**Kick-off: handling robot, 60 kg class**

Machining customers keep asking for a robot that loads measuring machines and sorts the parts onto pallets. We will build a six-axis industrial robot arm on its own pedestal, complete with a first handling tool. The customer's existing cabinet holds the servo drives.

**Volume and cost:** 1,200 a year. Works cost at most €25,000, without the cabinet.

**Load and reach**
- 60 kg payload, 2.05 m from the vertical axis to the wrist centre.
- Static load moments at the wrist: 180 Nm about forearm roll and tilt, 100 Nm about the tool axis.
- Up to 15 kg of tool supply equipment on the upper arm.

**Motion**
- Stations stand all the way round the pedestal.
- Forearm roll and tool turn at least 360° either way.
- Each axis moving alone: 150°/s on the three main axes, 220°/s for roll and tilt, 300°/s for the tool.
- Repeatability 0.1 mm at the tool flange.
- Three shifts. The arm is fully stretched for less than a fifth of each cycle.

**First tool:** parts up to 3 kg, either 35 to 45 mm wide or offering only one smooth face.

**Site**
- Floor space for the pedestal 950 x 950 mm. The robot's feet stand at least 450 mm above the floor.
- At most 900 kg complete, for the customer's lifting gear.
- Coolant mist and grinding dust: IP67.
- Tool face to ISO 9409-1-100-6-M8.
- Supplies: 3 x 400 V motor power, 24 V, fieldbus, air at 8 bar through 8 mm tube.

**Safety and uptime**
- With the drives off, a person at the robot can free each joint by hand.
- Position is kept through a year switched off.

**Our works:** a foundry and machine shop. Our ovens cannot age aluminium castings, and we do not grind gear flanks.

---

**What the stretched arm asks for**

The worst case is the arm level and straight. A wrist moment of 180 Nm from 60 kg puts the load 0.31 m beyond the wrist centre, so 2.18 m from the shoulder: 60 x 9.81 x 2.18 = 1.28 kNm. I estimate 65 kg for the lower arm, 115 kg for the upper arm with its drives, 25 kg for the wrist and 15 kg of equipment. Together they bring the shoulder to about 3.4 kNm and the elbow to about 1.2 kNm.

A counterweight would relieve the shoulder. Taking half the moment at 0.5 m behind the axis needs 1,700 / (9.81 x 0.5) = 350 kg, and the complete machine then passes 900 kg. So the arm is plain and serial, and the shoulder drive carries everything.

The links follow from the reach: shoulder 175 mm ahead of the vertical axis, lower arm 900 mm, elbow rise 175 mm, forearm 960 mm. That gives 175 + 900 + √(175² + 960²) = 2,051 mm.

**Three heavy joints**

The main axes use bought cycloidal reducers, whose own bearings carry the next link. The shoulder motor gives 28 Nm. Through 141:1, less losses, that is 3.35 kNm continuous, with 9.3 kNm peak. The elbow has 1.18 kNm continuous and 2.9 peak, the swing axis 1.8 and 4.9. At 175°/s the shoulder motor turns at 4,110 rpm of its permitted 4,500. Shoulder and elbow thus sit slightly above their continuous ratings when stretched. They can pass through that pose, or stand in it on the brake, but should not hover there. The brakes must then hold 3,400 / 141 = 24 Nm and 1,200 / 129 = 9.3 Nm at the motors; their ratings aren't in the model yet and belong in the order.

Sixteen M16 screws on a 176 mm circle join the lower arm to its reducer. At 110 kN each and 0.15 friction they hold 23 kNm.

The lower arm is ductile iron. Aluminium would save perhaps 40 kg, but at 0.45 m from the shoulder that is only 180 Nm, and it would bend more than twice as far. At its narrowest, 194 mm across, the hollow section sees about 6.5 kNm over 235 cm³, or 28 MPa. Beyond the elbow weight counts more, so housing, forearm and wrist fork are cast A356. Since we cannot age it, screws in it are class 8.8. The elbow reducer's eight M12 at 32 kN still hold 8 x 32 x 0.15 x 0.115 = 4.4 kNm against 2.9.

**Turning the wrist without cables through it**

Motors at the wrist would need the fewest gears. But each kilogram moved there from behind the elbow adds 9.8 Nm at the shoulder, and motor cables would have to survive two turns of forearm roll. I put all three motors at the rear of the arm housing. One turns the forearm tube through 67:1. The other two drive concentric shafts inside it, then spur and bevel gears, at 87:1 for tilt and 77:1 for the tool. No motor cable crosses the roll axis.

The tool axis needs only about 1.5 Nm at its motor. It still gets the same 3.8 Nm motor as the others: 3,600 of one type suit the cost aim better than two types, and only the pinions differ. The last spur stage has the same teeth on both axes, so that the wrist slides on over both. Bevel sets are bought lapped; our own spur gears are hobbed and case-hardened, with ground seats, and four of them go to a gear grinder for their flanks.

The forearm runs in two taper roller bearings. At the front one, the elbow's peak torque leaves 2.1 kNm on a 100 mm journal with a bore of about 63 mm: 25 MPa nominal, and an estimated 60 MPa at the 1.5 mm fillet. As-cast A356 yields only at some 80 MPa; its fatigue life is to be tested.

**A full circle, and then a stop**

A fixed stop costs its own width. Two 40 mm lugs at 227 mm radius take 20° out of the circle. Instead a horn on the frame throws over a steel pawl that swings in a pocket of the base, and the axis stops at ±182° on polyurethane. The shoulder and elbow have dowelled steel sectors with polyurethane dampers.

The harness rises through the hollow swing reducer and runs inside the lower arm. It is clamped on both sides of each joint it crosses, so only the stretch on the axis twists: 180° over 0.27 m is 670° a metre. Thick cables would not last, so beside the air hose it is made of loose torsion wires and 2.6 mm screened pairs, which I expect to bear about 690. A guess with 3% in hand proves nothing, so the bundle must pass a twisting test for three-shift life or get a longer free stretch.

**Castings, sheet and bar**

The frame could be welded, but it contains two oil-tight gear cases and four drive seats. At 1,200 a year a pattern with cores pays, so base, frame, arms and wrist are sand castings with milled seats. The pedestal is a welded box with 10 mm walls, some 350 kg with its floor plate. Flat covers and stops are laser-cut; sleeves, trunnions, the wrist's side covers and the tool flange are turned.

A board in the base reads the six resolvers and keeps the turn count on a 7.2 Ah battery. A second board is soldered to six brake buttons, sunk in a guard.

**Two tools on one plate**

A parallel gripper opens from 28 to 52 mm. At 300 N a jaw and 0.2 friction it holds 120 N, against 59 N for 3 kg at 2 g. Two 42 mm suction cups look out of the plate's end, square to the fingers, so either tool meets the work alone. A tool changer would add weight and cost for the same job. Valves and ejectors sit on a plate above the arm housing, and their hoses run outside.

**Building and servicing it**

The swing reducer goes into the frame and the base is screwed to it from below, so this is done before the unit stands on the pedestal. The shoulder reducer, stop, motors and lower arm follow. The upper arm and the wrist are built on benches and joined as units. The harness is drawn in with its clamps already on. Every motor comes out with its pinion after four screws; those in the upper arm are reached through the side cover, the tool axis's motor once the tilt motor is out. The brake goes with the motor, and even unloaded the stretched arm brings 3.4 - 1.28 = 2.1 kNm to the shoulder. So before the shoulder or elbow motor is drawn, the load comes off, the arm leans forward with its forearm level, and a taut sling from the lifting gear takes the forearm 0.5 m ahead of the elbow. It bears at most 2,100 / 1.4 = 1.5 kN. Before a wrist motor is drawn, the load comes off and the hand hangs straight down.

**Check against the brief**

The model that follows lacks the changes still asked for here; all of them hold up its release.

- Reach: met, 2,051 mm. Payload: met on peak torque; heating when stretched and life in three shifts are to be tested.
- Wrist moments: met, 235, 210 and 150 Nm. Equipment: 15 kg is in the load sum; the valve plate with its units is about 12 kg.
- Speeds, one axis at a time: met by the motors, 175, 250 and 360°/s. The 150°/s asked for is 25 rpm at the shoulder reducer, which its maker must confirm for this duty. Tilt also turns the tool drive. At full speed against each other the two ask (60 + 41.7) x 77 = 7,800 rpm of a 5,800 rpm motor, so the controller is set to slow one.
- All-round working: met, ±180°. Roll and tool turn: ±400° in the gears, but missed with the tool hoses on when the hand is folded right back and the tool axis is near its ends. There the hose over-twists and may catch, so programs keep out. Its 1,410 mm length has no margin. A sprung retractor on the forearm must pay out more hose; its travel is to be worked out.
- Repeatability: missed if the load reverses, otherwise to be tested, and at risk. With hobbed flanks throughout, forearm roll would lose 4.6 arc minutes. With the hand tilted 90° that is 0.18 mm at the flange if the load reverses. Tilt would lose 3.2 arc minutes, or 0.12 mm. So tube wheel, countershaft and the last spur pair of tilt have their flanks ground outside, with half the play. That adds cost. I now expect 2.5 arc minutes at roll and 2.2 at tilt, or 0.10 and 0.09 mm; as the two are square to each other, they make √(0.10² + 0.09²) = 0.13 mm. 0.1 mm at 135 mm leaves roll and tilt together 2.5 arc minutes, so the play must shrink further. How far it can is to be worked out, as the gears must not bind cold, and to be measured warm, when the aluminium housing has spread them. The swing reducer may lose 1 arc minute, usual for its kind and 0.6 mm at 2.05 m, so programs approach each place from one side.
- Tool: the gripper is met by calculation on dry parts only. Coolant can halve the friction, which leaves 60 N against 59 N, so its bare fingers need grip pads. The cups miss at 2 g across them, as even full vacuum at 0.2 friction holds 2 x 1,385 x 0.1 x 0.2 = 55 N against 59 N. They need more area, sized by a slide test on wet parts. ISO face: met, six M8 on 100 mm, 63 mm recess, 8 mm dowel hole. Supplies: met, sockets for 3 x 400 V, 24 V and fieldbus, 8 mm air fitting.
- Floor space: met, 845 mm square. Feet: met, 545 mm up. Mass: met, 802 kg estimated.
- IP67: missed for the arm as a whole. The lower arm is open at the shoulder, and mist can pass through the hollow elbow into the motor room of the arm housing. The motors are IP67 themselves; gear cases and connector box are to be tested. The valves and bus module stand in the open with no protection class named; they need IP67 types or a sealed cover. The sheet cover at the elbow lies on a gasket, and the clamp screws through the arm's wall have sealing washers, since water would pass bare metal at either. The shoulder opening still needs a gasketed cover with a sealed cable entry, and the harness a new path there. The closed arm then needs an immersion test.
- Hand release: met, with the 24 V supply on, by a brake button for each joint. A freed shoulder or elbow drops, so the arm must be held up first; a warning plate at the buttons has still to be added. Position memory: 7.2 Ah / 0.3 mA = 2.7 years, to be tested.
- Cost: not costed; parts and works hours must be added up against the €25,000 before release. Shared wrist motors, cored castings and cut sheet serve it.

The pawl bears the drive's peak torque but absorbs only some 2 kJ. A full-speed run-in with the arm stretched, some 660 kgm² plus 80 for the motor's rotor and centre gear as felt through the gearing, brings 0.5 x 740 x 3.05² = 3.4 kJ, so the brakes must help and the pawl is then replaced. The shoulder and elbow stops do not survive a full-speed run-in either. All three need larger buffers, sized for each axis's own energy and crash-tested, and these two also stronger steel and thicker cast lugs; that adds weight. The pawl must stay the part that bends, before the iron horn or the base breaks. I also expect small shrinkage voids in the 14 mm rim of the wrist gear case and in the housing cover; the first castings need sectioning.

design.py (build123d, millimetres) builds the pieces and their assembly, and ends with product, the parts list, where each made piece names the folder of its shop programs. Part 1 of 5:

FILE: design.py
"""Six-axis industrial robot, 60 kg at 2.05 m, on a pedestal, with valve plate and gripper."""
import functools
import math
from bisect import bisect
from collections import namedtuple
from itertools import accumulate

from build123d import *


PX, PY, PZ = Vector(1, 0, 0), Vector(0, 1, 0), Vector(0, 0, 1)
UP = (Align.CENTER, Align.CENTER, Align.MIN)

# Holes: at = mouths, out = the way out of the metal; kind = clear, tap, ream, or mark for one whose depth and point count; sink = (diameter, height) cleared above the mouth.
Holes = namedtuple("Holes", "at out d depth kind through sink", defaults=("clear", True, None))
# Seat: a bore of that depth, or a round face if it is 0; cored = the diameter that is already open; fit = finished, with a lead-in unless it lies close inside another; lead = its length and width where an O-ring enters.
Seat = namedtuple("Seat", "at out d depth cored fit lead", defaults=(0, 0, False, True))
Flat = namedtuple("Flat", "at out length width")
Gear = namedtuple("Gear", "module teeth")


def facing(origin, normal):
    """The plane through origin that looks along normal."""
    across = PY if abs(normal.X) > 0.9 else PX
    return Plane(Vector(origin), across - normal * across.dot(normal), normal)


def polar(radius, angle):
    return radius * math.cos(math.radians(angle)), radius * math.sin(math.radians(angle))


def circle_of(centre, normal, diameter, count, start=None):
    """Points on a bolt circle; by default they straddle the centre lines."""
    start = 180 / count if start is None else start
    return [facing(centre, normal).from_local_coords(polar(diameter / 2, start + 360 * k / count)) for k in range(count)]


def zero_mark(at, out):
    """One of the two dimples that line up when an axis stands at 0."""
    return Holes([Vector(at) + out], out, 3, 3, "mark", False)


def apart(a, b):
    return a.module * (a.teeth + b.teeth) / 2


def tip(gear):
    return gear.module * (gear.teeth + 2) / 2


# ---------------------------------------------------------------- axes
SHOULDER_Z, SHOULDER_X, LOWER_ARM, ELBOW_RISE, FOREARM, HAND = 495, 175, 900, 175, 960, 135
BASE_HEADING = -126
POSE = (-22, 62, -39, 42, -46, -12)
RANGES = ((-180, 180), (-90, 150), (-180, 75), (-400, 400), (-125, 120), (-400, 400))
SPEEDS = (175, 175, 175, 250, 250, 360)

# ---------------------------------------------------------------- shop sizes
STOCK, CLEARED, LEAD_IN = 3, 9, 0.5  # machining stock; height that a facing cut clears; chamfer on seats and ends
EDGE_BREAK = 0.4  # on cut edges that a hand meets, by a chamfer mill or by tumbling
DIAMOND_FIT = 0.02  # a diamond pin's p6 shank is so much over its reamed hole
DOWEL_FIT = 0.01  # a hardened m6 dowel is so much over its reamed hole
DIAMOND_LAND, DIAMOND_PLAY = 0.2, 0.03  # a diamond pin's lands in diameters, and its play across them: it takes up 0.075 either way toward its round dowel
PRESS, SLIP, LIP_PRELOAD = 0.02, 0.025, 1.1  # on the radius
BEARING_FIT, SHRINK, SHIM = 0.016, 1.0014, 0.5  # interference of bearing seats, half of it up to 35 across; a chilled shank against its bore; nominal shim
PITCH = {3: 0.5, 4: 0.7, 5: 0.8, 6: 1, 8: 1.25, 10: 1.5, 12: 1.75, 16: 2, 20: 2.5}
HEAD = {3: 5.5, 4: 7, 5: 8.5, 6: 10, 8: 13, 10: 16, 12: 18, 16: 24}
KEY = {3: 2.5, 4: 3, 5: 4, 6: 5, 8: 6, 10: 8, 12: 10, 16: 14}
SPUR_THINNING, GROUND_THINNING, BEVEL_THINNING = 0.04, 0.02, 0.01  # off each tooth: in modules for spur gears, hobbed or with flanks ground outside after hardening; in mm for bevel gears, which are lapped and shimmed
LONG_LEAD, SHORT_LEAD = (3, 1.1), (2, 0.7)  # 20 degree lead-ins for O-rings of 3 and 2 mm cord
FLANK = (0, 0.05, 0.18, 0.4, 0.68, 1)  # where an involute's points lie, from its foot to its tip
ALU_FIT, NIP, END_FLOAT = 0.0005, 0.2, 0.3  # interference in aluminium for each mm, tight to 70 C; what a clamped ring stands proud; axial play of roller bearings

# ---------------------------------------------------------------- pedestal
PLATE, FLOOR_W, FOOT_W, COLUMN_W, COLUMN_H, COLUMN_WALL, TOP_W, FOOT_BOLTS = 25, 845, 690, 490, 470, 10, 550, 605
PEDESTAL = 3 * PLATE + COLUMN_H
CORNERS = ((1, 1), (-1, 1), (-1, -1), (1, -1))
ANCHORS = [(sx * 388, sy * y) for sx, sy in CORNERS for y in (388, 262)]
GROUT_HOLES = [(0, 376), (0, -376)]
FLOOR_TAPS = Holes([(sx * FOOT_BOLTS / 2, sy * FOOT_BOLTS / 2, PLATE) for sx, sy in CORNERS], PZ, 20, PLATE, "tap")
PEDESTAL_HOLES = Holes(FLOOR_TAPS.at, PZ, 22, PLATE)

# ---------------------------------------------------------------- cycloidal reducers, z = 0 at the output face
# radii: flange, case, bearing, pin circle, carrier, crank circle, eccentric, sun, bore; levels: case, bearing, discs, discs' end, bearing's end, case's end, gears' end
Reducer = namedtuple("Reducer", "flange case bearing pins carrier cranks cam sun bore levels seat case_bolts carrier_bolts ratio")
RV1 = Reducer(173.5, 150, 138, 128, 122, 88, 24, 50, 42, (8, 18, 30, 64, 76, 88, 100), (40, 65), (322, 16, 12), (210, 12, 12), 34.86)
RV2 = Reducer(147.5, 124, 115, 106, 100, 66, 26, 12, 0, (8, 20, 36, 80, 96, 108, 122), (45, 68), (272, 24, 12), (176, 16, 16), 141)
RV3 = Reducer(125, 105, 98, 91, 85, 62, 17, 36, 30, (6, 13, 22, 46, 55, 62, 71), (28, 48), (230, 8, 12), (152, 12, 10), 36.75)
RING_PINS, PIN_R, THROW, CRANKS, CARRIER_LIP, JOURNAL_R, DISC_GAP = 40, 4, 1.5, 3, 6, 8, 1

# ---------------------------------------------------------------- servo motors, z = 0 at the flange, shaft toward +z
Motor = namedtuple("Motor", "square length flange spigot spigot_h bolts bolt shaft shaft_l bore bore_l box")
SOCKET_L, PLUG_L, SPIGOT_GROOVE = 12, 40, 1.5
MOTOR_FLOAT = 0.2  # of each wrist motor in its bore: it is pushed toward its wheel until the tightest teeth just run free, and screwed down
MOTOR1 = Motor(130, 300, 14, 110, 8, 145, 8, 32, 20, 20, 30, True)
MOTOR2 = Motor(176, 275, 18, 114.3, 8, 200, 12, 38, 20, 24, 36, True)
MOTOR3 = Motor(130, 205, 14, 110, 8, 145, 8, 32, 20, 20, 30, False)
WRIST_MOTOR = Motor(80, 165, 10, 70, 6, 90, 5, 25, 14, 18, 30, False)

# ---------------------------------------------------------------- gears
PINION1, CENTRE1 = Gear(2, 30), Gear(2, 110)
PINION3, CENTRE3 = Gear(1.5, 32), Gear(1.5, 112)
WRIST_PINION, REAR_WHEEL, TURN_PINION, CORE_WHEEL = Gear(1, 17), Gear(1, 143), Gear(1, 23), Gear(1, 137)
COUNTER_PINION, TUBE_WHEEL = Gear(1.25, 17), Gear(1.25, 135)
SUN, ENTRY = Gear(1.5, 29), Gear(1.5, 75)  # alike on axes 5 and 6, so that the wrist slides on over both
Bevels = namedtuple("Bevels", "pinion wheel face shift front back")  # front, back: the wheel's faces from the apex
BEVELS = Bevels(Gear(3, 12), Gear(3, 48), 24, 0.4, 12, 28), Bevels(Gear(2, 14), Gear(2, 70), 20, 0.35, 13.5, 27)  # axes 5 and 6
MITRE, MITRE_FACE, MITRE_HUB = Gear(3, 24), 14, (21, 41)
KEYED_R, HUB_FIT = 14, 0.02  # the shafts of axis 6; each hub is pressed or drawn on cold, over two keys and up to a shoulder
END_WASHER, DRAW_HOLE = (8.4, 36, 7), 14  # a screw draws the cross shaft's mitre gear on; it and the press ram come through the drive trunnion
KEY_W, KEY_H, KEY_FLOOR, KEY_ROOF = 8, 7, 10, 17.3  # DIN 6885 key on a 28 shaft; floor and roof of its ways from the axis
MITRE_KEY, CROWN_KEY = (32, 18), (97.5, 16)  # middle from the wrist centre, length

# ---------------------------------------------------------------- bearings and seals: bore, outside, width
B6818, B6813, B6906, B6903, B32905, NJ202 = (90, 115, 13), (65, 85, 10), (30, 47, 9), (17, 30, 7), (25, 42, 12), (15, 35, 11)
B32918, B32920, B32911, RB7013, NUP208, HK3020, AXK6085 = (90, 125, 23), (100, 140, 25), (55, 80, 17), (70, 100, 13), (40, 80, 18), (30, 37, 20), (60, 85, 5)
SEAL1, SEAL3, SEAL4, SEAL5, SEAL6 = (80, 100, 10), (56, 72, 8), (115, 145, 12), (55, 70, 7), (80, 95, 8)
SHAFT_SEAL, CORE_SEAL, WEAR_RING, KM4 = (35, 45, 7), (20, 26, 4), (109, SEAL4[0], 17), (20, 32, 6)
# shims and spacers are picked by thickness when the joint is built: they set the preload of the taper rollers and the play of each pair of bevel gears
TUBE_SHIM, CHEEK_SHIM, BEVEL_SHIM, CROWN_SHIM, MITRE_SHIM = (90.2, 100), (55.2, 62), (25.2, 31), (60.2, 84), (28.2, 48)


def housed(bearing):
    """Diameter of the bore in iron or steel that takes a bearing."""
    return bearing[1] - BEARING_FIT / (1 if bearing[1] > 35 else 2)


def in_aluminium(bearing):
    """Diameter of the bore in aluminium, which is warmed to take the bearing."""
    return round(bearing[1] * (1 - ALU_FIT), 2)


def journal(bearing):
    """Radius of the shaft that takes a bearing."""
    return (bearing[0] + BEARING_FIT / (1 if bearing[0] > 35 else 2)) / 2


# ---------------------------------------------------------------- cable clamps: bore, height, screw pitch
Clamp = namedtuple("Clamp", "bore height pitch")
MAIN_CLAMP, ARM_CLAMP, BRANCH_CLAMP, HOSE_CLAMP, SLEEVE_CLAMP = Clamp(25, 50, 68), Clamp(21, 36, 38), Clamp(15, 28, 32), Clamp(29, 44, 44), Clamp(31, 56, 43)
CLAMP_W, CLAMP_SLIT = 22, 1

# ---------------------------------------------------------------- base: x forward, z = 0 under its feet
DECK_Z, DECK_UNDER, FOOT_H, BOX_X, BOX_W, BOX_H = 130, 108, 30, -345, 280, 178
FEET = (0, 120, 240)
SKIRT = [(0, 3), (238, 3), (236, 26, 14), (196, 100, 90), (188, 188, 3), (179, 188, 3), (176, 134, 5), (0, 134)]
SKIRT_ROOM = [(0, -8), (227, -8), (226, 23, 8), (188, 93, 20), (172, 105, 20), (38, 105), (36, 150), (0, 150)]
FOOT_ROWS = [(3, 120, 282, -54, 54, 24), (42, 120, 279, -52, 52, 24), (132, 150, 200, -48, 48, 12)]  # z, x0, x1, y0, y1, corner
FOOT_POCKET = [(FOOT_H + 2, 193, 330, -34, 34, 14), (200, 188.5, 330, -40, 40, 14)]
BOX_ROWS = [(3, BOX_X - 30, -110, -BOX_W / 2 - 5, BOX_W / 2 + 5, 14), (BOX_H + STOCK, BOX_X - 30, -115, -BOX_W / 2, BOX_W / 2, 14)]
FOOT_HOLES = Holes([(*polar(r, a), FOOT_H) for a in FEET for r in (211, 246)], PZ, 18.5, FOOT_H, sink=(32, 5))
GUIDE_HOLES = Holes([(*polar(229, a + 5.5), FOOT_H + 2) for a in FEET], PZ, 8, FOOT_H + 2, "ream")
CARRIER1_HOLES = Holes(circle_of((0, 0, DECK_UNDER), -PZ, *RV1.carrier_bolts[:2]), -PZ, 13.5, DECK_Z - DECK_UNDER, sink=(22, 6))
DRAIN_HOLES = Holes([(*polar(158, a), DECK_Z + 4) for a in range(-120, 121, 60)], PZ, 8.5, DECK_Z + 7 - DECK_UNDER)
BULKHEAD_X, BULKHEAD, CABLE_WINDOW = -140, 14, (44, 36)  # the wall that shuts the connector box off from the hollow axis
BASE_CLAMP = Vector(BULKHEAD_X - CLAMP_W / 2, 0, 21)
BASE_CLAMP_TAPS = Holes([(BULKHEAD_X, s * MAIN_CLAMP.pitch / 2, BASE_CLAMP.Z + MAIN_CLAMP.height / 2) for s in (1, -1)], -PX, 6, BULKHEAD, "tap")
# Stop of axis 1: a horn on the frame throws over a pawl that hangs in a pocket of the base. At 182 degrees either way a buffer on the pawl meets the pocket's end,
# and at 186 its steel ear. The finger bears the drive's peak torque; a crash at speed bends it before anything else gives, and the pawl is then renewed
PAWL_AT, PAWL_SWING, PAWL_T, PAWL_FINGER = Vector(0, -226.5, 50), 16, 20, (36, 205)  # pivot; finger: width, and reach from the pivot
PAWL_POCKET, PAWL_BUFFER, PAWL_STROKE = (140, 25, 160), (40, 20, 16), 8  # pocket: long, wide, top; buffer: across, long, wide; the ear's way once the buffer touches
PAWL_BOLT, PAWL_HEAD = (20, 50, 16, 22), Vector(0, -253, PAWL_AT.Z)  # shoulder and its length, thread and its length; the shoulder lies in both walls
PAWL_FLANK, PAWL_EAR = PAWL_POCKET[0] / 2 - PAWL_BUFFER[1], PAWL_POCKET[0] / 2 - PAWL_STROKE
PAWL_GUIDE = (40, 21.6, 72)  # two pads in the pocket, milled so that the thickest plate swings free: long, apart, top
PAWL_SIDE = [(PAWL_FLANK, 38, 10), (PAWL_FLANK, 85, 2), (PAWL_EAR, 85, 2), (PAWL_EAR, 101, 2)]  # as it stands against the pocket's end
BUFFER_PLANES = [Plane(Rot(0, 0, s * PAWL_SWING) * Plane((s * PAWL_FLANK, 62, PAWL_T / 2), PY, PX * s).location) for s in (1, -1)]
PAWL_HOLES = [Holes([PAWL_HEAD], -PY, PAWL_BOLT[0] + 0.1, PAWL_BOLT[1] - 0.3, "mark", False), Holes([PAWL_HEAD + PY * PAWL_BOLT[1]], -PY, PAWL_BOLT[2], 26, "tap", False)]
HORN, HORN_Z = [(0, 160), (25, 160), (20, 238, 4), (0, 240)], 219
# the oil of axis 1 drains from its lowest place: through the reducer's carrier, past an O-ring and along the deck to a plug in the skirt
OIL_PORT, PORT_RING, OUTLET1 = Vector(0, 112), (10, 2), Holes([(0, 195, 118)], PY, 10, 12, "tap", False)
PORT_HOLE, OIL_PASSAGE = Holes([OIL_PORT + PZ * (DECK_Z - 1.5)], PZ, 8, 10, through=False, sink=(14, 2)), Holes(OUTLET1.at, PY, 8.5, 88, through=False)
MARK1 = Vector(polar(1, 60))
BASE_MARK = zero_mark(MARK1 * 189 + PZ * 178, MARK1)
HATCH_X, HATCH, HATCH_WINDOW, PANEL_Z, PANEL, PANEL_WINDOW = -270, (146, 264), (110, 228), 92, (272, 166), (236, 130)
SHEET, GASKET = 3, 1.5
HATCH_SCREWS = [(x, y) for x in (-64, 64) for y in (-123, 0, 123)]
PANEL_SCREWS = [(y, z) for y in (-127, 127) for z in (-60, 0, 60)]
HATCH_TAPS = Holes([(HATCH_X + x, y, BOX_H) for x, y in HATCH_SCREWS], PZ, 5, 10, "tap", False)
PANEL_TAPS = Holes([(BOX_X, y, PANEL_Z + z) for y, z in PANEL_SCREWS], -PX, 5, 10, "tap", False)
BASE_SEATS = [*(Seat((*polar(230, a), 0), -PZ, 120) for a in FEET), Flat((283, 0, 3), -PZ, 24, 70), Flat((HATCH_X - 4, 0, BOX_H), PZ, 160, 300),
              Seat((0, 0, DECK_Z + 4), PZ, 2 * (RV1.carrier + CARRIER_LIP), 4, 70, True), Seat((0, 0, DECK_Z), PZ, SEAL1[0], 26, 70, True)]
BASE_HOLES = [FOOT_HOLES, GUIDE_HOLES, DRAIN_HOLES, CARRIER1_HOLES, BASE_CLAMP_TAPS, HATCH_TAPS, PANEL_TAPS, *PAWL_HOLES, PORT_HOLE, OIL_PASSAGE, OUTLET1, BASE_MARK]
# connector plate and base cover, about their middles
POWER_AT, POWER_CUT, POWER_SCREWS = (-62, 40), (84, 36), (103, 32)
SIGNAL_AT, USER_AT, AIR_AT, EARTH_AT = (22, 40), (60, 40), (96, 44), (104, 4)
SMB, SMB_AT, SMB_POSTS = (180, 66), (-10, -24), [(x, y) for x in (-85, 0, 85) for y in (-28, 28)]
BRAKE_BOARD, BRAKE_POSTS, BUTTONS = (64, 150), [(x, y) for x in (-27, 27) for y in (-70, 70)], [(-16, 22 * k - 55) for k in range(6)]
BOARD, POST_H = 1.6, 14
BUTTON_THREAD, BUTTON_RING, BUTTON_GROOVE = (12, 0.75), (13, 1.5), 1.1  # a nut draws each button's O-ring against the cover
GUARD, GUARD_SCREWS = (34, 186, 8), [(BUTTONS[0][0], s * 84) for s in (1, -1)]
BATTERY, BATTERY_AT, BATTERY_SCREWS = (20, 52, 58), (98, -34), [(0, -18), (0, 18)]

# ---------------------------------------------------------------- frame: x forward, y left, z as the base
FRAME_Z, FRAME_TOP, DRUM_Y, MOTOR1_Z, MOTOR2_Y, HUB2_Y = DECK_Z + RV1.seat[1], 290, -80, 335, 45, -113
MOTOR1_AT, MOTOR2_AT = Vector(-apart(PINION1, CENTRE1), 0, MOTOR1_Z), Vector(SHOULDER_X, MOTOR2_Y, SHOULDER_Z)
TURNTABLE = [(0, 189), (146, 189), (180, 192), (180, 240, 22), (152, 268, 40), (74, 279, 10), (66, 293), (0, 297)]
DRUM = [(0, -86), (144, -86), (166.5, -83), (168.5, 0), (168, 15, 12), (134, 24, 6), (128, 37, 5), (0, 37)]  # along y
MOTOR1_BOSS = [(0, 198), (66, 202, 10), (70, 300, 20), (84, 316, 6), (84, 338), (0, 343)]
NECK_ROWS = [(245, 40, 166, -78, 110, 2.4, 0), (285, 54, 196, -76, 92, 2.6, 0), (330, 58, 252, -74, 62, 3, 0),
             (385, 58, 304, -72, 32, 3.5, 0), (440, 58, 326, -66, 18, 3.5, 0), (480, 62, 328, -60, 14, 3.5, 0)]  # z, x0, x1, y0, y1
GEAR1_ROOM = [(0, 180), (147, 180), (147, 221), (133, 222), (132, 234), (119, 236), (118, 260, 4), (66, 260), (64, 257), (47, 257), (47, 300), (0, 300)]
GEAR2_ROOM = [(0, -95), (145, -95), (145, -48), (121, -48), (121, -10), (157, -10, 5), (157, 6, 6), (124, 15), (54, 16), (54, 56), (0, 56)]
MOTOR1_ROOM = [(0, 230), (37, 230, 3), (38, 258), (57, 275, 10), (60, 312, 8), (37, 314), (37, 350), (0, 350)]
NECK_ROOM = [(250, 76, 112, -40, 40, 12), (285, 72, 170, -54, 62, 34), (322, 72, 215, -58, 48, 34)]
BEARING1_Z = 260


def on_axis2(y):
    return Vector(SHOULDER_X, y, SHOULDER_Z)


CASE1_TAPS = Holes(circle_of((0, 0, FRAME_Z), -PZ, *RV1.case_bolts[:2]), -PZ, 12, 23, "tap", False)
CASE2_TAPS = Holes(circle_of(on_axis2(HUB2_Y + RV2.seat[1]), -PY, *RV2.case_bolts[:2]), -PY, 12, 25, "tap", False)
MOTOR1_TAPS = Holes(circle_of(MOTOR1_AT, PZ, MOTOR1.bolts, 4), PZ, 8, 14, "tap", False)
MOTOR2_TAPS = Holes(circle_of(MOTOR2_AT, PY, MOTOR2.bolts, 4), PY, 12, 20, "tap", False)
# End stops of axes 2 and 3: a dowelled steel sector with a damper on each end, met one degree past the range
# half: degrees from its middle to the lug's; lug: half of the lug's width; damper: across, long and wide; circle, screws, dowels: radius and angles
Stop = namedtuple("Stop", "half lug damper circle screws dowels")
STOP2 = Stop(179 - (RANGES[1][1] - RANGES[1][0]) / 2, 18, (64, 36, 22), 157.5, (-27, -7, 7, 27), (-34, -17, 17, 34))
STOP3 = Stop(31, 0, (40, 30, 22), 152, (-8, 8), (0,))
STOP_BORE, STOP_H, STOP_SUNK, DAMPER_BACK = 139, 20, 10, 6


def damper_planes(stop):
    """The two ends of a stop, each at the middle of its damper."""
    planes = []
    for s in (1, -1):
        radial, out = Vector(polar(1, s * stop.half)), Vector(polar(1, s * (stop.half + 90)))
        planes.append(Plane(radial * (STOP_BORE + stop.damper[0] / 2) - out * (stop.lug + stop.damper[1]) + PZ * (stop.damper[2] / 2), radial, out))
    return planes


def damper_screws(size):
    return [(s * size[0] / 4, 0) for s in (1, -1)]


def damper_taps(size, planes):
    return [Holes([plane.from_local_coords(p) for p in damper_screws(size)], plane.z_dir, 6, 12, "tap", False) for plane in planes]


def stop_holes(stop):
    """For its screws, its dowels, and the screws of each damper."""
    return [Holes([(*polar(stop.circle, a), STOP_H - STOP_SUNK) for a in stop.screws], PZ, 11, STOP_H - STOP_SUNK, sink=(18, STOP_SUNK + 1)),
            Holes([(*polar(stop.circle, a), STOP_H) for a in stop.dowels], PZ, 10, STOP_H, "ream"),
            *damper_taps(stop.damper, damper_planes(stop))]


def stop_seat(stop, plane):
    """The tapped and the reamed holes under a stop."""
    return [Holes([plane.from_local_coords(polar(stop.circle, a)) for a in angles], plane.z_dir, 10, depth, kind, False) for angles, depth, kind in ((stop.screws, 18, "tap"), (stop.dowels, 15, "ream"))]


BUFFER_TAPS = damper_taps(PAWL_BUFFER, BUFFER_PLANES)
STOP2_PLANE = Plane(on_axis2(DRUM_Y), PZ.rotate(Axis.Y, 180 + sum(RANGES[1]) / 2), -PY)
STOP2_SEAT = stop_seat(STOP2, STOP2_PLANE)
FRAME_MARKS = [zero_mark(MARK1 * 180 + PZ * 204, MARK1), zero_mark((SHOULDER_X, -70, 669), PZ)]
FRAME_CLAMP, BRANCH_AT = Vector(14, -128, 296), Vector(-16, 4, 430)  # the branch to motors 1 and 2 rises along axis 1 to its clamp
FRAME_CLAMP_TAPS, BRANCH_TAPS = (Holes([p + PX * (s * c.pitch / 2) for s in (1, -1)], out, 6, 14, "tap", False) for p, c, out in ((FRAME_CLAMP, ARM_CLAMP, PZ), (BRANCH_AT, BRANCH_CLAMP, PY)))
OIL1_HOLES = Holes([(-72, s * 78, 275.5) for s in (1, -1)], PZ, 10, 15.5, "tap")
OIL2_HOLES = Holes([on_axis2(37) + Vector(x, 0, z) for x, z in ((0, 108), (108, 0), (-108, 0))], PY, 10, 22, "tap")
OUTLET2 = Holes([on_axis2(48) - PZ * 152], PY, 10, 43, "tap", sink=(16, 16))  # drains the floor of the gear case of axis 2
FRAME_SEATS = [Seat((0, 0, FRAME_Z), -PZ, 372, 0, 290), Seat((0, 0, FRAME_Z), -PZ, 2 * RV1.case, 25, 292, True, LONG_LEAD),
               Seat((0, 0, BEARING1_Z - 1), -PZ, 136, 0, 90), Seat((0, 0, BEARING1_Z - 1), -PZ, housed(B6818), B6818[2] + 1, 92, True),
               Seat((0, 0, BEARING1_Z + B6818[2]), -PZ, SEAL1[1], 26, 92, True, False),
               Seat(on_axis2(DRUM_Y), -PY, 344, 0, 286), Seat(on_axis2(DRUM_Y), -PY, 2 * RV2.flange + 1, HUB2_Y + RV2.seat[1] - DRUM_Y, 240),
               Seat(on_axis2(HUB2_Y + RV2.seat[1]), -PY, 2 * RV2.case, 40, 238, True, LONG_LEAD),
               Flat(MOTOR2_AT, PY, 196, 196), Seat(MOTOR2_AT, PY, MOTOR2.spigot, 32, 106, True, SHORT_LEAD),
               Seat(MOTOR1_AT, PZ, 176), Seat(MOTOR1_AT, PZ, MOTOR1.spigot, 10, 70, True, SHORT_LEAD), Flat(FRAME_CLAMP, PZ, 84, 32), Flat(BRANCH_AT - PX * 12, PY, 74, 56)]
FRAME_HOLES = [CASE1_TAPS, CASE2_TAPS, MOTOR1_TAPS, MOTOR2_TAPS, *STOP2_SEAT, FRAME_CLAMP_TAPS, BRANCH_TAPS, OIL1_HOLES, OIL2_HOLES, OUTLET2, *FRAME_MARKS]

# ---------------------------------------------------------------- lower arm: origin on axis 2, z toward the elbow
ARM_ROWS = [(20, 124, -104, -240), (150, 118, -106, -274), (300, 107, -128, -303), (450, 99, -153, -323),
            (600, 97, -170, -329), (750, 102, -176, -316), (880, 108, -180, -292)]  # z, half width, inner y, outer y
ARM_WALL, ARM_BEVEL, HUB3_Y, SKIRT2_Y, SKIRT3_Y, ELBOW_COVER_Y, HUB_WALL = 9, 44, -180, -84, -164, -312, 20
SHOULDER_HUB = [(0, -79), (122, -79), (135, -81), (136, -104, 8), (142, -116, 12), (140, -250, 30), (0, -258)]
ELBOW_HUB = [(0, -159), (104, -159), (124, -161), (126, -296, 26), (110, -315), (0, -321)]
SHOULDER_ROOM = [(0, -136), (116, -136, 8), (131, -150, 10), (130, -238, 22), (104, -243), (104, -300), (0, -300)]
ELBOW_ROOM = [(0, -150), (105, -150), (105, -174), (64, -174), (61, -186, 3), (38, -186, 3), (36, -174), (25, -174), (25, -203), (104, -203, 8), (116, -215, 10), (116, -286, 14), (90, -296), (90, -330), (0, -330)]
SHOULDER_CUP = [(0, -70), (123, -70), (123, -107), (66, -107), (62, -119, 4), (0, -119)]
CARRIER2_HOLES = Holes(circle_of((0, HUB2_Y - HUB_WALL, 0), -PY, *RV2.carrier_bolts[:2]), -PY, 17.5, HUB_WALL, sink=(26, 6))
CARRIER3_HOLES = Holes(circle_of((0, HUB3_Y - HUB_WALL, LOWER_ARM), -PY, *RV3.carrier_bolts[:2]), -PY, 11, HUB_WALL, sink=(20, 6))
JACKING_TAPS = [Holes(circle_of(at, PY, 98, 4), PY, 10, 17, "tap") for at in ((0, HUB2_Y - 6, 0), (0, HUB3_Y - 6, LOWER_ARM))]  # to push the arm off its spigots
ARM_CLAMPS = [Vector(0, -278, 270), Vector(0, -311, 620)]  # each a hand's reach from the opening in its hub
ARM_CLAMP_HOLES = Holes([p + Vector(s * ARM_CLAMP.pitch / 2, -14, 0) for p in ARM_CLAMPS for s in (1, -1)], -PY, 6.6, 14, sink=(14, 10))
ELBOW_COVER_R, ELBOW_WINDOW_R, ELBOW_COVER_BOLTS = 108, 92, (199, 6)
ELBOW_COVER_TAPS = Holes(circle_of((0, ELBOW_COVER_Y, LOWER_ARM), -PY, *ELBOW_COVER_BOLTS), -PY, 5, 11, "tap", False)
STOP3_PLANE = Plane((0, SKIRT3_Y, LOWER_ARM), -PZ, PY)
STOP3_SEAT, STOP3_PAD_Z, LUG2_R, MARK3_R = stop_seat(STOP3, STOP3_PLANE), LOWER_ARM - 149, STOP_BORE + STOP2.damper[0], 135
HEAD_RELIEF = (2 * RV3.flange + 4, 2)  # diameter and depth: the skirt clears the screw heads of reducer 3, which turn with the housing
ARM_MARKS = [zero_mark((0, -92, LUG2_R + 1), PZ), zero_mark((0, -174, LOWER_ARM + MARK3_R), PZ)]
ARM_SEATS = [Seat((0, SKIRT2_Y, 0), PY, 290, 0, 240), Flat((0, SKIRT2_Y, LUG2_R - 32), PY, 48, 84), Seat((0, SKIRT2_Y, 0), PY, 2 * RV2.case + 4, 26, 242), Seat((0, HUB2_Y + 3, 0), PY, 240, 0, 124),
             Seat((0, HUB2_Y + 3, 0), PY, 2 * (RV2.carrier + CARRIER_LIP), 3, 124, True),
             Seat((0, SKIRT3_Y, LOWER_ARM), PY, 356, 0, 204), Seat((0, SKIRT3_Y, LOWER_ARM), PY, *HEAD_RELIEF, 204), Seat((0, SKIRT3_Y, LOWER_ARM), PY, 2 * RV3.case + 6, 13, 48),
             Seat((0, HUB3_Y + 3, LOWER_ARM), PY, 2 * (RV3.carrier + CARRIER_LIP), 3, 48, True), Seat((0, HUB3_Y, LOWER_ARM), PY, SEAL3[0], 24, 48, True),
             Seat((0, ELBOW_COVER_Y, LOWER_ARM), -PY, 232, 0, 176)]
ARM_HOLES = [*JACKING_TAPS, CARRIER2_HOLES, CARRIER3_HOLES, ARM_CLAMP_HOLES, ELBOW_COVER_TAPS, *STOP3_SEAT, *ARM_MARKS]

# ---------------------------------------------------------------- arm housing: origin on axis 3, x along the forearm
NOSE_X, NECK_Y, HOUSING_WALL, MOTOR3_Y, GEAR_RIM_X, GEAR_FLOOR_X, MOTOR_PLATE = 335, -160, 8, -68, 62, 162, 18
HOUSING_ROWS = [(-262, -24, 262, -120, 124, 4, 0), (-205, -88, 290, -150, 135, 4, 0), (-140, -118, 304, -164, 136, 4, 0), (-20, -132, 314, -170, 136, 4, 0),
                (70, -112, 314, -166, 136, 3.8, 0), (160, -36, 307, -150, 131, 3.1, 0), (240, 40, 294, -128, 120, 2.5, 0), (305, 72, 278, -105, 103, 2.1, 0),
                (339, 85, 265, -90, 90, 2, 0)]  # x, bottom, top, left, right
HOUSING_PLANE = Plane((0, 0, 0), PX, -PY)
SEAM_ANGLE, SEAM_X = 23, 56
SEAM = facing((SEAM_X, 0, 0), PY.rotate(Axis.Z, SEAM_ANGLE))
MOTOR3_AT = Vector(-apart(PINION3, CENTRE3), MOTOR3_Y, 0)
NECK = [(0, -100), (137, -100), (135, NECK_Y - STOCK), (0, NECK_Y - STOCK)]
GEAR3_WALL = [(0, MOTOR3_Y + STOCK), (52, MOTOR3_Y + STOCK), (60, -79), (97, -80, 8), (102, -100), (130, -103), (130, -150), (0, -150)]
GEAR3_ROOM = [(0, -60), (32, -60), (32, -91), (87, -91), (87, -120), (102, -120), (102, -135), (122, -135), (123, -172), (0, -172)]
BEARING3_Y, STOP3_SPAN = -88, 9
BEARING3_RELIEF = (80, 1)  # diameter and depth: the shoulder touches only the outer ring of the centre gear's bearing
STOP3_ANGLES = (RANGES[2][1] + STOP3.half - 89, RANGES[2][0] - STOP3.half + 269)  # the faces of the stop lugs
COUNTER_ANGLE, MOTOR4_ANGLE, MOTOR5_ANGLE, MOTOR6_ANGLE = -72, 120, 58, 122  # about the forearm, but motor 4's about the countershaft, from the left
COUNTER = Vector(polar(apart(COUNTER_PINION, TUBE_WHEEL), COUNTER_ANGLE))
WRIST_MOTORS = [c + Vector(polar(apart(WRIST_PINION, REAR_WHEEL), a)) for c, a in ((COUNTER, MOTOR4_ANGLE), (Vector(), MOTOR5_ANGLE), (Vector(), MOTOR6_ANGLE))]
CHAMBER_R, COUNTER_R, RIM, CASE_GASKET = 93, 76, 14, 1
GASKET_BED, GASKET_LAND, PLATE_SUNK = 0.8 * CASE_GASKET, 8, 6.5  # the gasket lies in a recess, outside which the plate bears metal on metal
RIM_FACE_X = GEAR_RIM_X + GASKET_BED
PLATE_SCREWS = [*(Vector(polar(CHAMBER_R + RIM / 2, a)) for a in (-8, 28, 90, 152, 180, 215)), *(COUNTER + Vector(polar(COUNTER_R + RIM / 2, a)) for a in (15, -30, -65, -108, -142, -175))]
PLATE_DOWELS = [Vector(polar(CHAMBER_R + RIM / 2, 197)), COUNTER + Vector(polar(COUNTER_R + RIM / 2, -10))]
PLATE_CLAMP, PLATE_EARTH, COUNTER_RELIEF = Vector(34, -148), Vector(75, -50), (28, 1)
ANVIL_CAP, COUNTER_END_X = (22, 7), 184  # an anvil backs the front bearing's inner ring through a bore while the countershaft is pressed in; this cap then shuts it
FRONT_BEARING_X = NOSE_X - 2 - SEAL4[2] - B32920[2]


def on_axis4(x, offset=Vector()):
    return Vector(x, offset.X, ELBOW_RISE + offset.Y)


def rim_of(r):
    return [(0, GEAR_RIM_X - STOCK), (r - 2, GEAR_RIM_X - STOCK), (r - 2, RIM_FACE_X), (r, GEAR_RIM_X + 3)]


GEAR_BLOCK = [*rim_of(CHAMBER_R + RIM), (CHAMBER_R + RIM, 88), (101, 96), (101, 168, 8), (76, 178, 8), (72, 196), (72, 300), (0, 300)]
COUNTER_BLOCK = [*rim_of(COUNTER_R + RIM), (COUNTER_R + RIM, 94, 8), (34, 98, 8), (31, COUNTER_END_X, 8), (0, COUNTER_END_X)]
GEAR4_ROOM = [(0, 40), (CHAMBER_R, 40), (CHAMBER_R, GEAR_FLOOR_X - STOCK, 3), (58, GEAR_FLOOR_X - STOCK), (58, 190), (64, 198), (64, 350), (0, 350)]
COUNTER_ROOM = [(0, 40), (COUNTER_R, 40), (COUNTER_R, 86, 3), (24, 88), (23, GEAR_FLOOR_X - STOCK), (0, GEAR_FLOOR_X - STOCK)]
CASE3_TAPS = Holes(circle_of((0, HUB3_Y + RV3.seat[1], 0), -PY, *RV3.case_bolts[:2]), -PY, 12, 27, "tap", False)
MOTOR3_TAPS = Holes(circle_of(MOTOR3_AT, PY, MOTOR3.bolts, 4), PY, 8, 15, "tap", False)
PLATE_TAPS = Holes([on_axis4(RIM_FACE_X, p) for p in PLATE_SCREWS], -PX, 6, 15, "tap", False)
PLATE_DOWEL_HOLES = Holes([on_axis4(RIM_FACE_X, p) for p in PLATE_DOWELS], -PX, 6, 10, "ream", False)
COVER_SCREWS = [(-284, -246), (15, -303), (165, -280), (140, -9), (-10, 109), (-165, 110), (-307, -22), (230, -108)]  # in the seam's plane
SEAM_GASKET, SEAM_GAP, SEAM_GASKET_W = 2.5, 1.6, 7  # foam, squeezed to the washers that lie in its holes
COVER_TAPS = Holes([SEAM.from_local_coords(p) for p in COVER_SCREWS], SEAM.z_dir, 6, 15, "tap", False)
COVER_WALL, COVER_DEPTH, COVER_LUG, COVER_DRAFT, COVER_Y, SEAM_LAND = 6, 300, 12, 0.06, 172, 15
SEAM_SEATS = [Seat(at, SEAM.z_dir, 29) for at in COVER_TAPS.at]
USER_OUT, AIR_OUT = Vector(-20, COVER_Y, 170), Vector(-70, COVER_Y, 170)
BEAD_AT, BEAD, BEAD_W, BEAD_H = (-45, COVER_Y, 165), (156, 72), 5, 4  # raised frame round the two
COVER_HOLES = [Holes([(*p, COVER_LUG) for p in COVER_SCREWS], PZ, 6.6, COVER_LUG, sink=(17, STOCK + 1)),
               *(Holes([SEAM.to_local_coords(at)], PX.rotate(Axis.Y, SEAM_ANGLE - 90), d, COVER_WALL) for at, d in ((USER_OUT, 20.5), (AIR_OUT, 14.5)))]
COVER_FACETS = [((0, COVER_Y, 0), (0, 1, 0)), ((-262, 0, 0), (-1, 0.05, 0)), ((0, COVER_Y, 215), (0, 0.76, 0.65)), ((0, COVER_Y, -62), (0, 0.8, -0.6)),
                ((-200, COVER_Y, 0), (-0.75, 0.66, 0)), ((130, COVER_Y, 0), (0.33, 0.94, 0))]  # a point and the way out
REAR_BOSS, REAR_BOSSES = [(0, -12), (13, -12), (11, 9, 3), (0, 9)], [(-198, -122, 243), (-218, -131, 25)]  # they take the blind threads of the cover's two rear screws
VALVE_Z, VALVE_PLATE = 346, 8
TALL_POST, SHORT_POST = 70, 50
POST_TAPS = Holes([(270, 40, VALVE_Z - TALL_POST), (270, -40, VALVE_Z - TALL_POST), (152, -45, VALVE_Z - SHORT_POST), (-100, -106, VALVE_Z - TALL_POST)], PZ, 8, 15, "tap", False, (22, 28))
OIL3_HOLES, OIL4_HOLES = Holes([(-144, -137.5, 20), (-144, -135, -20)], -PY, 10, 22, "tap"), Holes([(124, -20, 312)], PZ, 10, 50, "tap")
OUTLET4_LEAN = 20  # square to the sloping underside, so that the drill starts true
OUTLET4 = Holes([(FRONT_BEARING_X + 4, 0, 69)], -PZ.rotate(Axis.Y, -OUTLET4_LEAN), 10, 48, "tap")  # drains the wrist drives' gear case, with the forearm pointing down
EQUIPMENT_TAPS = Holes([(x, -134.5, 195) for x in (-110, 30)], -PY, 10, 9.5, "tap")  # for extra equipment, plugged
HOUSING_MARKS = [zero_mark((0, NECK_Y + 8, MARK3_R), PZ), zero_mark((NOSE_X - 6, 0, 269), PZ.rotate(Axis.Y, 20))]
COUNTER_RIM = Seat(on_axis4(RIM_FACE_X, COUNTER), -PX, 2 * (COUNTER_R + RIM) - 3, 0, 148)
HOUSING_SEATS = [Seat((0, NECK_Y, 0), -PY, 368, 0, 240), Seat((0, NECK_Y, 0), -PY, 2 * RV3.flange + 1, HUB3_Y + RV3.seat[1] - NECK_Y, 202),
                 Seat((0, HUB3_Y + RV3.seat[1], 0), -PY, 2 * RV3.case, 15, 172, True, LONG_LEAD), Seat((0, -117, 0), -PY, 180, 29, 62),
                 Seat((0, BEARING3_Y, 0), -PY, in_aluminium(B6813), B6813[2], 62, True), Seat((0, BEARING3_Y + B6813[2], 0), -PY, *BEARING3_RELIEF, 62),
                 Seat((0, BEARING3_Y + B6813[2], 0), -PY, SEAL3[1], 14, 62, True, False),
                 Seat(MOTOR3_AT, PY, 176, 0, 100), Seat(MOTOR3_AT, PY, MOTOR3.spigot, 9, 100, True, SHORT_LEAD),
                 Seat(on_axis4(NOSE_X), PX, 196, 0, 124), Seat(on_axis4(NOSE_X), PX, SEAL4[1], SEAL4[2] + 1, 126, True),
                 Seat(on_axis4(NOSE_X - SEAL4[2] - 1), PX, in_aluminium(B32920), B32920[2] + 1, 126, True, False),
                 Seat(on_axis4(RIM_FACE_X), -PX, 2 * (CHAMBER_R + RIM) - 3, 0, 182), COUNTER_RIM,
                 Seat(on_axis4(RIM_FACE_X, WRIST_MOTORS[2]), -PX, 2 * tip(TURN_PINION) + 5, 40),  # room for the pinion of motor 6
                 Seat(on_axis4(GEAR_FLOOR_X), -PX, 178, 0, 112), Seat(on_axis4(GEAR_FLOOR_X, COUNTER), -PX, 42),
                 Seat(on_axis4(GEAR_FLOOR_X), -PX, in_aluminium(B32918), B32918[2], 114, True), Seat(on_axis4(GEAR_FLOOR_X, COUNTER), -PX, in_aluminium(NJ202), NJ202[2], 0, True, False),
                 Seat(on_axis4(GEAR_FLOOR_X + NJ202[2], COUNTER), -PX, *COUNTER_RELIEF)]
ANVIL_BORE = Holes([on_axis4(GEAR_FLOOR_X + NJ202[2], COUNTER)], -PX, ANVIL_CAP[0], COUNTER_END_X - GEAR_FLOOR_X - NJ202[2], "ream")
HOUSING_HOLES = [CASE3_TAPS, MOTOR3_TAPS, PLATE_TAPS, PLATE_DOWEL_HOLES, ANVIL_BORE, COVER_TAPS, POST_TAPS, OIL3_HOLES, OIL4_HOLES, OUTLET4, EQUIPMENT_TAPS, *HOUSING_MARKS]

# ---------------------------------------------------------------- forearm and wrist: origin at the wrist centre
WRIST_X, TUBE_END, TUBE_SHOULDER, SUPPORT_X, SUPPORT_D = -160, 152 - FOREARM, -621, -226, 104
WRIST_FACE = (-146, 146, -86, 86, 2.5, 0)
FOREARM_ROWS = [(-623, -87, 87, -87, 87, 2, 0), (-595, -81, 81, -81, 81, 2, 0), (-555, -73, 73, -73, 73, 2, 0), (-480, -71, 71, -71, 71, 2, 0),
                (-320, -70, 70, -70, 70, 2, 0), (-285, -78, 78, -72, 72, 2, 0), (-250, -108, 108, -78, 78, 2.2, 0), (-215, -139, 139, -84, 84, 2.4, 0),
                (-190, *WRIST_FACE), (WRIST_X + 2 * STOCK, *WRIST_FACE)]
FOREARM_ROOM = [(0, -830), (22, -830), (22, -780), (33, -768), (31, -618), (63, -560, 40), (63, -290, 30), (47, -250), (47, -150), (0, -150)]
FLARE_ROOM = [(-320, -56, 56, -56, 56, 2, 0), (-285, -68, 69, -65, 65, 2, 0), (-250, -96, 96, -70, 70, 2.2, 0), (SUPPORT_X - 5, -115, 114, -73, 73, 2.3, 0)]
TUBE_FILLET, TUBE_ABUTMENT = 1.5, FRONT_BEARING_X + B32920[2] - FOREARM
JOURNALS = [(journal(B32918), TUBE_END), (journal(B32918), TUBE_END + 36), (47, TUBE_END + 38), (47, FRONT_BEARING_X - FOREARM - 5), (journal(B32920), FRONT_BEARING_X - FOREARM - 2),
            (journal(B32920), TUBE_ABUTMENT, TUBE_FILLET), (WEAR_RING[0] / 2 + 2 * PRESS, TUBE_ABUTMENT), (WEAR_RING[0] / 2 + 2 * PRESS, TUBE_SHOULDER, TUBE_FILLET), (92, TUBE_SHOULDER)]
SHAFT5_Y, SHAFT6_Y = -apart(SUN, ENTRY), apart(SUN, ENTRY)
WRIST_BOLTS, WRIST_DOWELS = [(y, z) for y in (-30, 30) for z in (-70, 70)], [(-60, 69), (62, -69)]
TUBE_BOLTS = (70, 12)
WRIST_OPENINGS = ((0, 63), (SHAFT5_Y, 60), (SHAFT6_Y, 60))  # y and radius of the gear rooms in the forearm's face
WRIST_CORD, WRIST_GROOVE, WRIST_LAND = 2, (2.5, 1.5), 3.5  # O-ring round them; width and depth of its groove; its distance from them
HOSE_PAD = Plane(Location((-315, -14, 90), (-36, 0, -15)))  # leads the hose clear of the hand when that is folded back
TUBE_TAPS = Holes(circle_of((TUBE_END, 0, 0), -PX, *TUBE_BOLTS), -PX, 8, 21, "tap", False)
FOREARM_SEATS = [Flat((WRIST_X, 0, 0), PX, 308, 190), Seat((SUPPORT_X + 26, 0, 0), PX, SUPPORT_D, 26, 92, True)]
FOREARM_HOLES = [Holes([(WRIST_X, y, z) for y, z in WRIST_BOLTS], PX, 10, 28, "tap", False), Holes([(WRIST_X, y, z) for y, z in WRIST_DOWELS], PX, 8, 10, "ream", False),
                 Holes([HOSE_PAD.origin + HOSE_PAD.x_dir * (s * SLEEVE_CLAMP.pitch / 2) for s in (1, -1)], HOSE_PAD.z_dir, 6, 16, "tap", False), TUBE_TAPS,
                 zero_mark((TUBE_SHOULDER + 6, 0, 85), PZ.rotate(Axis.Y, 12))]
CHEEKS = ((-PY, 0), (PY, 9))  # the way out, and how much further out that cheek's bearing lies


def in_cheek(side, s):
    out, more = CHEEKS[side]
    return out * (s + more)


CHEEK_R, TILT_SIDE, CHEEK_IN, CHEEK_BEARING, CHEEK_OUT, CHEEK_BORE, CHEEK_BOLTS = 87, 46, 48.5, 56, 110, 152, (163, 6)
FORK_ROWS = [(WRIST_X - 2 * STOCK, *WRIST_FACE), (-148, *WRIST_FACE), (-115, -130, 130, -82, 82, 3, 0), (-80, -113, 113, -78, 78, 3.8, 0), (-45, -106, 106, -77, 77, 4.5, 0), (-10, -103, 103, -76, 76, 4.5, 0)]
FORK_RIB, FORK_RIB_AT, FORK_RIB_ANGLE = [(0, 0), (7, 3, 4), (7, 45, 4), (0, 50)], (-93, 115), 151
FORK_BOSS, FORK_BOSS_AT = [(0, -40), (14, -38, 6), (16, 0), (14, 38, 6), (0, 40)], (-109, 115)  # across each rib, with two plugged holes for extra equipment
FORK_TAPS = [Holes([Vector(FORK_BOSS_AT[0], s * FORK_BOSS_AT[1], z) + out * 15 for z in (24, -24)], out, 10, 12, "tap", False) for s in (1, -1) for out in [Vector(polar(1, s * (FORK_RIB_ANGLE - 90)))]]
FORK_SCOOP, SCOOP_FLOOR = [(-143, 60, 7), (-143, 106, 7), (-88, 78, 6)], 61
CHEEK_ROOM = [(0, 40), (33, 40), (33, 58), (38, 58), (38, 73), (45, 73), (46, 54.5), (74.5, 54.5), (74.5, 125), (0, 125)]
BEARING_SLEEVE, PINION_WAYS, RETAINER_PITCH, RETAINER = (37, 52, 78), (24, 18), 64, 2  # steel sleeve round each bevel pinion's bearings; radii through which the pinions pass
PINION_BEARINGS = (WRIST_X + BEARING_SLEEVE[2] - B32905[2], WRIST_X)

FORK_BOLT_HOLES = Holes([(WRIST_X + 22, y, z) for y, z in WRIST_BOLTS], PX, 11, 22, sink=(21, 34))
RETAINER_TAPS = Holes([(WRIST_X, y, s * RETAINER_PITCH / 2) for y in (SHAFT5_Y, SHAFT6_Y) for s in (1, -1)], -PX, 5, 12, "tap", False)
CHEEK_TAPS = [Holes(circle_of(out * CHEEK_OUT, out, *CHEEK_BOLTS), out, 4, 11, "tap", False) for out, _ in CHEEKS]
# axes 5 and 6 share one oil room: it is filled and drained through the fork's middle, and two ways lead to each cheek
OIL5_HOLES = [Holes([(-150, 0, s * 86)], PZ * s, 10, 50, "tap", False) for s in (1, -1)]
OIL_WAYS = Holes([(WRIST_X, y, s * 46) for y in (SHAFT5_Y, SHAFT6_Y) for s in (1, -1)], -PX, 12, 108)
FORK_MARK = zero_mark((CHEEK_R, -70, 0), PX)
FORK_SEATS = [Flat((WRIST_X, 0, 0), -PX, 308, 190), *(Seat((WRIST_X, y, 0), -PX, in_aluminium(BEARING_SLEEVE), BEARING_SLEEVE[2], 2 * r - 2, True) for y, r in zip((SHAFT5_Y, SHAFT6_Y), PINION_WAYS)),
              *(seat for k, (out, _) in enumerate(CHEEKS) for seat in (
                  Seat(out * CHEEK_OUT, out, 2 * CHEEK_R + 2, 0, CHEEK_BORE - 8), Seat(out * CHEEK_OUT, out, CHEEK_BORE, 7, CHEEK_BORE - 6, True, SHORT_LEAD),
                  Seat(in_cheek(k, CHEEK_BEARING + B32911[2]), out, in_aluminium(B32911), B32911[2], 62, True), Seat(in_cheek(k, CHEEK_BEARING), out, SEAL5[1], 9, 62, True, False)))]
FORK_HOLES = [FORK_BOLT_HOLES, Holes([(WRIST_X, y, z) for y, z in WRIST_DOWELS], -PX, 8, 11, "ream", False), RETAINER_TAPS, *CHEEK_TAPS, OIL_WAYS, *OIL5_HOLES, *FORK_TAPS, FORK_MARK]
TILT_FACE, NOSE_R, CAP, CAP_BOLTS, TRUNNION_SUNK = 108, 63, 12, (113, 8), 3
TRUNNION_BOLTS, TRUNNION_DOWELS = ((38, 6, 10), (46, 8, 5)), (43, 3, 0)
TILT_FACED = (2 * CHEEK_R + 6, 120)  # the right side runs close to its cheek, so neck and flange are faced there too
TILT_BARREL = [(0, -53), (56, -53, 7), (56, 62, 7), (0, 62)]
TILT_NOSE = [(0, 10), (47, 10), (47, CHEEK_R + 2), (NOSE_R, CHEEK_R + 4, 3), (NOSE_R, TILT_FACE + 2 * STOCK), (0, TILT_FACE + 2 * STOCK)]
TILT_ROOMS = ([(0, 19), (25, 19), (41, 32), (41, 39), (37.5, 42), (37.5, 125), (0, 125)], [(0, -22), (24, -22), (42, -4), (42, 44, 4), (0, 44)])
GEAR_SHOULDER = MITRE_HUB[1] + SHIM
NOSE_FACE = PX * (TILT_FACE - NIP)
TILT_SEATS = [Seat(NOSE_FACE, PX, 132, 0, 71), Seat(NOSE_FACE, PX, RB7013[1] + 2 * WRIST_GROOVE[0], WRIST_GROOVE[1] - NIP, 73),
              Seat(PX * (TILT_FACE - WRIST_GROOVE[1]), PX, housed(RB7013), RB7013[2] - WRIST_GROOVE[1], 73, True), Seat((TILT_FACE - RB7013[2], 0, 0), PX, 88, 1.5, 73),
              Seat(PX * (TILT_FACE - RB7013[2] - 1.5), PX, NUP208[1] + 0.01, 54.5, 73, True),
              *(seat for k, (out, _) in enumerate(CHEEKS) for seat in (Seat(in_cheek(k, TILT_SIDE), out, TILT_FACED[k]), Seat(in_cheek(k, TILT_SIDE), out, B32911[0] + 2 * BEARING_FIT, TRUNNION_SUNK, 0, True))),
              Seat(in_cheek(1, TILT_SIDE - TRUNNION_SUNK), PY, HK3020[1] - 1, 10)]
CAP_TAPS = Holes(circle_of(NOSE_FACE, PX, *CAP_BOLTS), PX, 5, 12, "tap", False)
TRUNNION_TAPS = [Holes(circle_of(in_cheek(k, TILT_SIDE - TRUNNION_SUNK), CHEEKS[k][0], *TRUNNION_BOLTS[k][:2]), CHEEKS[k][0], TRUNNION_BOLTS[k][2], (22, 8)[k], "tap") for k in (0, 1)]


def trunnion_dowels(at, out):
    return Holes(circle_of(at, out, *TRUNNION_DOWELS), out, 6, 8.5, "ream", False)


TILT_DOWELS = trunnion_dowels(in_cheek(0, TILT_SIDE - TRUNNION_SUNK), -PY)
SPRING_DOWEL = {"bought": "heavy slotted spring pin 6 x 16 to ISO 8752", "material": "spring steel", "finish": "blackened steel"}
OIL6_HOLES, TILT_MARK = Holes([(-56, 18, 0)], -PX, 10, 15, "tap"), zero_mark((TILT_FACE - 8, -NOSE_R, 0), -PY)
TILT_HOLES = [CAP_TAPS, *TRUNNION_TAPS, TILT_DOWELS, Holes([in_cheek(0, TILT_SIDE - TRUNNION_SUNK)], -PY, DRAW_HOLE, 22), OIL6_HOLES, TILT_MARK]

# ---------------------------------------------------------------- turned pieces: half sections (radius, height[, corner radius])
def sleeve_profile(bore, seal, rv, length):
    """Its collar stops on the casting and fills the reducer's bore."""
    r, collar = seal[0] / 2 + 2 * PRESS, rv.bore - 0.1
    return [(bore, 0, 3), (r, 0), (r, 25), (collar, 25), (collar, 44), (r, 44), (r, length), (bore, length, 3)]


SLEEVE1, SLEEVE3 = sleeve_profile(35, SEAL1, RV1, 189), sleeve_profile(24, SEAL3, RV3, 142)
SLEEVE_CORD = 4
SLEEVE_GROOVES = [(rv.bore - 0.8 * SLEEVE_CORD, 33, 5.3) for rv in (RV1, RV3)]  # root radius, start, width: the ring shuts the reducer's bore
PINION1_TEETH, PINION3_TEETH = (58, 80), (2, 18)
PINION1_BLANK = [(0, -30), (10 * SHRINK, -30), (10 * SHRINK, 0), (15, 0), (15, 58), (tip(PINION1), 58), (tip(PINION1), 80), (0, 80)]
PINION3_BLANK = [(0, -30), (10 * SHRINK, -30), (10 * SHRINK, 0), (15, 0), (15, 2), (tip(PINION3), 2), (tip(PINION3), 18), (0, 18)]
WHEEL_W, WHEEL_HUB, PINION_W = 14, 4, 16
REAR_WHEELS_X = (66, 102, 84)  # axes 4, 5 and 6
SHAFT_END_X = GEAR_RIM_X - MOTOR_PLATE + WRIST_MOTOR.shaft_l
PINION_STARTS = [x - 1 - SHAFT_END_X for x in REAR_WHEELS_X]
SUN5_X, SUN6_X = -184, -166
PULLER_HOLES = Holes(circle_of((0, 0, 0), -PZ, 80, 3), -PZ, 16, WHEEL_W)


def mirrored(half, length):
    """A half section whose far end mirrors the near one."""
    return [*half, *((r, length - z) for r, z in half[::-1])]


# The drive shafts: bearings and wheels stop on their shoulders, from which a 20 degree cone leads each seal onto its track.
# The front 6906 locates the outer shaft; the outer ring of the rear one slides in the tube wheel as the forearm warms.
SHAFT_CONE, SHAFT_FLOAT, OUTER_HUB = 4, 1.5, 29
OUTER_GRIP, INNER_GRIP = 0.07, 0.04  # interference of the wheels on the thin-walled outer shaft, and on the inner shaft and the countershaft
COUNTER_SEAT = journal(B6903) + PRESS / 2
INNER_SHAFT = mirrored([(0, 0), (journal(B6903), 0), (journal(B6903), 25), (9.4, 25), (CORE_SEAL[0] / 2, 26.7)], FOREARM + SUN6_X - REAR_WHEELS_X[2])
